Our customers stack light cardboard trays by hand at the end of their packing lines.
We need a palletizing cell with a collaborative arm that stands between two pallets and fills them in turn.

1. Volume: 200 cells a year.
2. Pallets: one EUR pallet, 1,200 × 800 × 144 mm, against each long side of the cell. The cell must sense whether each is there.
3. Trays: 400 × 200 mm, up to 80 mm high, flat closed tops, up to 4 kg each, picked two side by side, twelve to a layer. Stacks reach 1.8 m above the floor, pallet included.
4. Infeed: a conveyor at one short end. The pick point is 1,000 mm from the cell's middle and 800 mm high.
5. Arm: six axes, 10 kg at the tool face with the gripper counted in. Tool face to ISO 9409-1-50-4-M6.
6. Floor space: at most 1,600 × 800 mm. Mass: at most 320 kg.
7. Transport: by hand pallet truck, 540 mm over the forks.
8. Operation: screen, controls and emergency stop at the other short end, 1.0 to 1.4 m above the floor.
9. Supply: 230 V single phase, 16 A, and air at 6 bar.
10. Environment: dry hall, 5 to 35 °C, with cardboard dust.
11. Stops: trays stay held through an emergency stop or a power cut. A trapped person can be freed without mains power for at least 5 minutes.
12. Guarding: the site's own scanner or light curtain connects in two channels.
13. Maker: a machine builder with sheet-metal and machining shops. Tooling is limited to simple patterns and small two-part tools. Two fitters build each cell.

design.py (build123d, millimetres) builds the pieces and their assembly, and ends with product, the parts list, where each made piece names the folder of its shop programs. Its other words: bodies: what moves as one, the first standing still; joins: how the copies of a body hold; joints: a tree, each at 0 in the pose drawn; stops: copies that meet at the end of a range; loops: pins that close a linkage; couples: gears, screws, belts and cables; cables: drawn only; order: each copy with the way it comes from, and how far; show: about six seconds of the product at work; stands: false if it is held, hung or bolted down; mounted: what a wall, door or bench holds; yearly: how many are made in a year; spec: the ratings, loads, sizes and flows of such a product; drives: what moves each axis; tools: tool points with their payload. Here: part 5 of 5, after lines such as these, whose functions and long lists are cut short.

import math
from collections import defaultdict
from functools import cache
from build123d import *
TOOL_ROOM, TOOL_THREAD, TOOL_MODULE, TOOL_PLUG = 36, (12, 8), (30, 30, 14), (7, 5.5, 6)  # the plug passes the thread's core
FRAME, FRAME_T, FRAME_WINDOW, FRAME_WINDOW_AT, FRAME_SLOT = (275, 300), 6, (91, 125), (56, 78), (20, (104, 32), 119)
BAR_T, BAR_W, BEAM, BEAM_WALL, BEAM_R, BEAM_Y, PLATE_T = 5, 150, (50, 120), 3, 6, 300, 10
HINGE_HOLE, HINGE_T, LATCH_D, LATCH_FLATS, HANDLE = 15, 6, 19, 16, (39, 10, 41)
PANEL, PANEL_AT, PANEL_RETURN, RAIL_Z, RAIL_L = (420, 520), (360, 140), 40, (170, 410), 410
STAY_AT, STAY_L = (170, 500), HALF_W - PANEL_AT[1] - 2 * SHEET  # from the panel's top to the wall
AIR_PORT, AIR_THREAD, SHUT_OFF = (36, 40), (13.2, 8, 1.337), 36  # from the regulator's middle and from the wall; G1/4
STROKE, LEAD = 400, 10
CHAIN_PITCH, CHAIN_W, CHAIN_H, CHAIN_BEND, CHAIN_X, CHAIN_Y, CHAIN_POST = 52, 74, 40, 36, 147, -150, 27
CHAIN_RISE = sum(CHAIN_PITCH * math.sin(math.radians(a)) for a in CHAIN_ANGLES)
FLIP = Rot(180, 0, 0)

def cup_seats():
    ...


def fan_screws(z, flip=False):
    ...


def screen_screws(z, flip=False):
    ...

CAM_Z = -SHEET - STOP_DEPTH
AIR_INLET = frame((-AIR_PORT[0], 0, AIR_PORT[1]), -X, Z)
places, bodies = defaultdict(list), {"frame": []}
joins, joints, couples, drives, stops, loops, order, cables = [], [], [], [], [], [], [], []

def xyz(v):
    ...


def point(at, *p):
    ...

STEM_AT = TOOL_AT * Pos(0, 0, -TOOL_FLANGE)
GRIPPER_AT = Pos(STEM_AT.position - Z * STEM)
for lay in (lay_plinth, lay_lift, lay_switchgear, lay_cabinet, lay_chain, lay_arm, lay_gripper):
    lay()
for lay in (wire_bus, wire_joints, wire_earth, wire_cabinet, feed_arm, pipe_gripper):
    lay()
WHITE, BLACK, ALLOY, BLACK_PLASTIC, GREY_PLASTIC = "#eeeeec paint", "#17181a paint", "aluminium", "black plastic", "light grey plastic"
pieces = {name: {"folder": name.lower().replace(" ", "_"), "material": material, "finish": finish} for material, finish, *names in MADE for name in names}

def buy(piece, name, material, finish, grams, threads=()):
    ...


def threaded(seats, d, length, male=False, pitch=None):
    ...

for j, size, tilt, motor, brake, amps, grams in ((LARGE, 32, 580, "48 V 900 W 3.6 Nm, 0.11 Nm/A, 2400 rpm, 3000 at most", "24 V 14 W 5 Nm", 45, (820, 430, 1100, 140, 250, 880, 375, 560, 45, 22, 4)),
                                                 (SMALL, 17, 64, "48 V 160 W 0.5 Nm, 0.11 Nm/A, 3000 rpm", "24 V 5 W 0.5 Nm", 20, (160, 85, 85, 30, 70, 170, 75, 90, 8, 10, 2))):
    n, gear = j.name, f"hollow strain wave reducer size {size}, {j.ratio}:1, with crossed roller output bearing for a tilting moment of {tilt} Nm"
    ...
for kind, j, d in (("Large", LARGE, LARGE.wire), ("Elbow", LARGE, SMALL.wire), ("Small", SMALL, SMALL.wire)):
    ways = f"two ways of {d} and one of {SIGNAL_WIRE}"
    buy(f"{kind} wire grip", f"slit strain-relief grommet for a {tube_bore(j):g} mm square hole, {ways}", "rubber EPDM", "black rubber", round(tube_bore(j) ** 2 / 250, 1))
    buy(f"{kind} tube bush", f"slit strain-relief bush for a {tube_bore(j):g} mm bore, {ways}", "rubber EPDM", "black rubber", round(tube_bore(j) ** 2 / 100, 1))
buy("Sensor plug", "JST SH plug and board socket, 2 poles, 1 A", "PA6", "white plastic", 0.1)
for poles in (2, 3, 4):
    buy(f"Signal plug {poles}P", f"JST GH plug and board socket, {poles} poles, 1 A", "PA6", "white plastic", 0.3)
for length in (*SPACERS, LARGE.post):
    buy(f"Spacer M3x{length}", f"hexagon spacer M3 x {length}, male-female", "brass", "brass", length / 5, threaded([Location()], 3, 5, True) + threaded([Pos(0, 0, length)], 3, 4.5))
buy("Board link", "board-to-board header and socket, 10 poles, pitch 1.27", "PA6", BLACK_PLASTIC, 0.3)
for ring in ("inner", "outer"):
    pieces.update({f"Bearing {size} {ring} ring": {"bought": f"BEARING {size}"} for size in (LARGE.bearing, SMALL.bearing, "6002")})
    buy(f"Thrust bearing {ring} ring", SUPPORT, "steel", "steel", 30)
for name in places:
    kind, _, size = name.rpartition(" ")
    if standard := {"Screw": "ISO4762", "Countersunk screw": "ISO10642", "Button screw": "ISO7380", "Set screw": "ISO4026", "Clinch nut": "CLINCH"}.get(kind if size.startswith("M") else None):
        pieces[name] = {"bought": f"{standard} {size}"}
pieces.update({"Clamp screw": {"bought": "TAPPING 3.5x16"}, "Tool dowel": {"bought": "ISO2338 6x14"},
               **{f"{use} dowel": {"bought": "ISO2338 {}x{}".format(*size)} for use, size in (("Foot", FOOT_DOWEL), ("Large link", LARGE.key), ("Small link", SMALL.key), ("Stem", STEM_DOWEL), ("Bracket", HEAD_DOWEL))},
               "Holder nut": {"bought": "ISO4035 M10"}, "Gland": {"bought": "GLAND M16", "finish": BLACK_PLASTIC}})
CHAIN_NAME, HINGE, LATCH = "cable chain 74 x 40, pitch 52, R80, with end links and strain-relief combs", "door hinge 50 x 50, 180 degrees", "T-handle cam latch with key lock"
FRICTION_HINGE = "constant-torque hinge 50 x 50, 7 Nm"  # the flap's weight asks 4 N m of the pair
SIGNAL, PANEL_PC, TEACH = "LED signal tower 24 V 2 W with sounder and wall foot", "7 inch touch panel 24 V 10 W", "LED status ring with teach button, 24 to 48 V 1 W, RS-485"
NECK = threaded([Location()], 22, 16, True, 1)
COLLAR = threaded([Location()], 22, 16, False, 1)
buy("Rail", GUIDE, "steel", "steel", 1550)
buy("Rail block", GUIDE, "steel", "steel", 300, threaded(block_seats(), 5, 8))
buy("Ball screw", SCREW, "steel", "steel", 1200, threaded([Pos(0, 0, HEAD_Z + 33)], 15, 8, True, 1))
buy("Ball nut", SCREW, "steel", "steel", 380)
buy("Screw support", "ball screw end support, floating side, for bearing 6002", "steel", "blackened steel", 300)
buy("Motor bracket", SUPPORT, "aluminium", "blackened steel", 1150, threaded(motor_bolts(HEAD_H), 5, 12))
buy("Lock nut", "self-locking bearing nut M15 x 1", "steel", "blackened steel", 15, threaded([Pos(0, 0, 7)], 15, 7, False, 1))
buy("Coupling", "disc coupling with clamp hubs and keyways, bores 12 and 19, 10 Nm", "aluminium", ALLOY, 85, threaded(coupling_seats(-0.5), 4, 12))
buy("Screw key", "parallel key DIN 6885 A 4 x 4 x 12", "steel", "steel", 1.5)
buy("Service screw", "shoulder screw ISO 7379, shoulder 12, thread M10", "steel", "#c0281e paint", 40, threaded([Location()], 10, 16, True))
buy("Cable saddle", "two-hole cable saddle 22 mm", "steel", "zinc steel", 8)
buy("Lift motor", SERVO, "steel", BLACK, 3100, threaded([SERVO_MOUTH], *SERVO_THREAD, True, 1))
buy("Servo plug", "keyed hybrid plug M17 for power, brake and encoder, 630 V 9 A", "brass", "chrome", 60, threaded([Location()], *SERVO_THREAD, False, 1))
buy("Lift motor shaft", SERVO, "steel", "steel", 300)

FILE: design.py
buy("Buffer", "urethane rubber buffer 20 x 30, 90 Shore A, with M6 stud", "rubber PU", "black rubber", 18, threaded([Location()], 6, 10, True))
buy("Limit switch", "flat inductive proximity switch 24 V, 4 mm range on any metal", "PBT-GF30", "yellow plastic", 8)  # sees the nut bracket across 2 mm
buy("Chain link", CHAIN_NAME, "PA6-GF30", BLACK_PLASTIC, 32)
buy("Chain end", CHAIN_NAME, "PA6-GF30", BLACK_PLASTIC, 36)
buy("Arm socket", "circular hybrid connector with M20 mounting thread, 48 V 30 A, earth and three signal poles, with plug", "brass", "blackened steel", 90, threaded([Location()], 20, 12, True))
buy("Tool socket", "sensor connector M8 with M12 mounting thread and lead, 8 poles, 24 V 1.5 A, with plug", "brass", "chrome", 12, threaded([Location()], *TOOL_THREAD, True))
buy("Tool plug", "latched two-row plug and header, 8 poles, pitch 1.25, 1.5 A", "PA6", "white plastic", 0.4)
buy("Tool module", "potted I/O module with converter from the 48 V or the 24 V feed to 24 V 1.5 A, RS-485", "PBT-GF30", BLACK_PLASTIC, 25)
buy("Light ring", TEACH, "PC", "#e6f4f0 plastic", 12)
buy("Teach button", TEACH, "PC", "#56596a plastic", 16)
buy("Cup holder", "suction cup holder M10 with M5 port", "aluminium", "chrome", 18, threaded([Pos(0, 0, 18)], 10, 18 + FRAME_T, True) + threaded([Pos(0, 0, 18)], 5, 6))
buy("Cup", "bellows suction cup 38 mm", "silicone", "#d8d4cc rubber", 10)
buy("Hose elbow", "push-in elbow M5 for 6 mm hose", "PBT-GF30", "white plastic", 4, threaded([Location()], 5, 5, True))
buy("Ejector", "compact vacuum ejector 6 bar 45 l/min with normally open suction valve and normally closed blow-off valve 24 V 1 W, check valve, filter and vacuum switch", "aluminium", "#3a3c40 paint", 90)
buy("Hinge body", HINGE, "zinc", BLACK, 40)
buy("Hinge leaf", HINGE, "zinc", BLACK, 35)
buy("Friction hinge body", FRICTION_HINGE, "zinc", BLACK, 50)
buy("Friction hinge leaf", FRICTION_HINGE, "zinc", BLACK, 45)
buy("Door foam", "self-adhesive EPDM foam strip 12 x 6", "foam", "black rubber", 20)
buy("Flap foam", "self-adhesive EPDM foam strip 12 x 6", "foam", "black rubber", 14)
buy("Column wiper", "self-adhesive wiper profile with flocked lip", "rubber EPDM", "black rubber", 55)
buy("Legend plate", "blank legend plate for 22 mm operators", "ABS", "#b9bbbd plastic", 2)
buy("Line socket", "panel socket with M16 mounting thread for an M12 plug, 8 poles, 24 V 2 A", "brass", "chrome", 18, threaded([Location()], 16, 10, True))
buy("Filter", "fan guard 120 with G3 filter mat", "ABS", GREY_PLASTIC, 50)
buy("Panel stay", f"hexagon spacer M5 x {STAY_L}, female-female", "steel", "zinc steel", 29, threaded([FLIP, Pos(0, 0, STAY_L)], 5, 10))
buy("Latch body", LATCH, "zinc", BLACK, 45, threaded([Location()], LATCH_D, 16, True, 1))
buy("Latch handle", LATCH, "zinc", BLACK, 70, threaded([Pos(0, 0, CAM_Z - 2.9) * FLIP], 4, 10))
buy("Latch cam", "latch cam 45 mm with square hole", "steel", "zinc steel", 18)
buy("Latch nut", "latch nut M19 x 1", "steel", "zinc steel", 8, threaded([Pos(0, 0, 5)], LATCH_D, 5, False, 1))
buy("Touchscreen", PANEL_PC, "ABS", "#b9bbbd plastic", 520, threaded(screen_screws(0, flip=True), 4, 6.5))
buy("Touchscreen glass", PANEL_PC, "glass", "#4a5064 plastic", 40)
buy("Start button", "push button operator 22 mm, green", "PA6", "#1c5a48 plastic", 18, NECK)
buy("Reset button", "push button operator 22 mm, black", "PA6", BLACK_PLASTIC, 18, NECK)
buy("Mode selector", "selector switch operator 22 mm", "PA6", BLACK_PLASTIC, 22, NECK)
buy("Emergency stop", "emergency stop operator 22 mm, latching", "PA6", "#c0281e plastic", 35, NECK)
buy("Contact block", "contact block, two poles, 24 V 3 A, with collar", "PA6 V0", GREY_PLASTIC, 30, COLLAR)
buy("Isolator knob", "lockable handle 22 mm for main switch", "PA6", "#c0281e plastic", 50, NECK)
buy("Isolator", "main switch, two poles, auxiliary contact and earth terminal, 230 V 20 A", "PA6 V0", GREY_PLASTIC, 90, COLLAR)
buy("Signal post", SIGNAL, "aluminium", WHITE, 220)
buy("Signal lens", SIGNAL, "PC", "#19e6b4 plastic", 70)
buy("Signal sounder", SIGNAL, "ABS", BLACK_PLASTIC, 15)
buy("Gland nut", "gland lock nut M16 x 1.5", "PA6", BLACK_PLASTIC, 2, threaded([Pos(0, 0, 5)], 16, 5))
buy("Regulator", "filter regulator G1/4, 10 bar, with reverse flow, gauge and bracket", "aluminium", "#23262c paint", 380, threaded([AIR_INLET], *AIR_THREAD[:2], False, AIR_THREAD[2]))
buy("Shut-off valve", "lockable 3/2 hand shut-off and exhaust valve G1/4, 10 bar, with silencer, ISO 4414", "aluminium", "#23262c paint", 160, threaded([Location()], *AIR_THREAD[:2], True, AIR_THREAD[2]))
buy("Fan", "fan 120 x 25, 24 V 4 W", "PBT-GF30", BLACK_PLASTIC, 160, threaded(fan_screws(0, flip=True), 4, 12))
buy("Deck grommet", "slit membrane grommet for 50 mm hole, two ways", "rubber EPDM", "black rubber", 14)
buy("Deck plug", "blind grommet for 50 mm hole", "rubber EPDM", "#3a3a3e rubber", 30)
buy("Port grommet", "open grommet for 25 mm hole", "rubber EPDM", "black rubber", 3)
buy("Cable duct", "slotted wiring duct 40 x 50 x 250", "PVC", GREY_PLASTIC, 100)
buy("DIN rail", f"top-hat rail 35 x 7.5 x {RAIL_L}", "steel", "zinc steel", 140)
buy("Arm supply", "fan-cooled power supply 230 V to 48 V 30 A, 45 A for 4 s, 94 % efficient, with overload cut-out and rail clip", "aluminium", ALLOY, 2900)
buy("Arm breaker", "circuit breaker, one pole, 60 V DC 30 A, with rail clip", "PA6 V0", "white plastic", 120)
buy("Inrush limiter", "inrush limiter 48 V DC 50 A with 10 ohm precharge resistor, bypassed after 0.1 s, and rail clip", "PA6 V0", GREY_PLASTIC, 220)
buy("Brake chopper", "brake chopper for 48 V, switching at 53 V, with 1.5 ohm resistor for 1800 W peak, and rail clip", "aluminium", ALLOY, 700)
buy("Lift drive", "servo drive 230 V 750 W with safe stop, safely limited speed and torque, safe brake output, 24 V logic supply and rail clip", "ABS V0", BLACK_PLASTIC, 1300)
buy("Air valve", "3/2 double solenoid valve that keeps its last position, 24 V 2 W G1/4 with rail clip", "aluminium", ALLOY, 220)
buy("Breaker", "circuit breaker, two poles, 230 V 16 A, with rail clip", "PA6 V0", "white plastic", 240)
buy("Control supply", "power supply 230 V to 24 V 10 A with rail clip", "aluminium", ALLOY, 650)
buy("Contactor", "contactor 48 V DC 50 A, coil 24 V, with mirror contact and rail clip", "PA6 V0", GREY_PLASTIC, 480)
buy("Second contactor", "contactor 48 V DC 50 A, coil 24 V, with mirror contact and rail clip", "PA6 V0", GREY_PLASTIC, 480)
buy("Safety controller", "safety controller 24 V, PL e, with 12 inputs, feedback loop, delayed outputs, safe bus master and rail clip", "PA6 V0", "yellow plastic", 300)
buy("PLC", "PLC 24 V, 14 inputs and 10 outputs, with rail clip", "ABS V0", "dark grey plastic", 420)
buy("Terminals", "terminal blocks 6 mm2 41 A with earth terminal, 1 A fuse terminal and rail clip", "PA6 V0", GREY_PLASTIC, 150)
buy("Earth stud", "flanged earthing weld stud M6 x 10", "steel", "copper", 3, threaded([Pos(0, 0, 10)], 6, 9, True))
buy("Earth lug", "ring lug M6 for 4 mm2", "copper", "zinc steel", 2)
buy("Earth nut", "nut M6 with captive toothed lock washer", "brass", "brass", 3, threaded([Pos(0, 0, 6)], 6, 6))
buy("Controller", "robot motion controller 24 V 50 W with RS-485 joint bus", "steel", "dark grey paint", 8000)
buy("Battery", "DC UPS 24 V 20 A with 7.2 Ah sealed lead battery, charger, fuses, a second output behind a diode, and shut-down input", "steel", "dark grey paint", 6300)
buy("Pallet sensor", "photoelectric sensor M18 with hexagon head, 24 V", "brass", "chrome", 60, threaded([Pos(0, 0, -0.5)], 18, BEAM[0] - 0.5, True))


def lifted(height):
    """The column at this height: the chain's bend opens, and the five straight links on either side of it curve the same way."""
    low, high = 0, CHAIN_BEND / 2
    while high - low > 0.01:
        curve = (low + high) / 2
        bends = [curve] * 5 + [CHAIN_BEND - 2 * curve] * 5 + [curve] * 5
        rise = sum(CHAIN_PITCH * math.sin(math.radians(sum(bends[:k]))) for k in range(len(bends)))
        low, high = (curve, high) if rise < CHAIN_RISE + height else (low, curve)
    return {"lift": height, **{f"chain link {k}": round(curve, 1) for k in (10, 11, 12, 18, 19, 20, 21)}}


CUP_AT = GRIPPER_AT * cup_seats()[0]
RAISED = {"shoulder": -22, "elbow": -18, "wrist 1": 40}
product = {
    "name": "Two-pallet cobot palletizing cell",
    "yearly": 200,
    "pieces": pieces, "bodies": bodies, "joins": joins, "joints": joints, "couples": couples, "drives": drives, "stops": stops, "loops": loops, "order": order,
    "cables": cables,
    "tools": [{"on": "Tool flange-1", "at": xyz(STEM_AT.position), "payload_kg": 10}],  # the flange's rating; with the gripper on, 8.8 kg are left for trays
    "stands": False, "mounted": ["Floor bar-1", "Floor bar-2"],  # by four M12 anchors, set on site
    "show": [{"move": {**lifted(200), **RAISED}, "seconds": 1.2},
             {"move": {"base": -90, "wrist 3": 90}, "seconds": 1},
             {"move": {"shoulder": -8, "elbow": -30, "wrist 1": 38}, "seconds": 0.7},
             {"move": {**lifted(STROKE), **RAISED, "wrist 2": 20}, "seconds": 1},
             {"move": {"base": -180, "wrist 2": 0, "wrist 3": 180}, "seconds": 1},
             {"move": {**lifted(100), "shoulder": 8, "elbow": -20, "wrist 1": 15}, "seconds": 1.6}],
    "spec": {"grams": 278000, "volts": 230, "watts": 2500, "mates": [["Tool flange-1", "PCD 50"]],
             "loads": [{"on": "Gripper plate-1", "newtons": 200, "way": [0, 0, -1]}],  # the rated load at 2 g
             "flows": [{"of": "air", "bar": 0.6, "in": xyz(point(CUP_AT, 0, 0, -60)), "out": xyz(point(CUP_AT, 16, 0, 27)), "bore": 2}]},
}
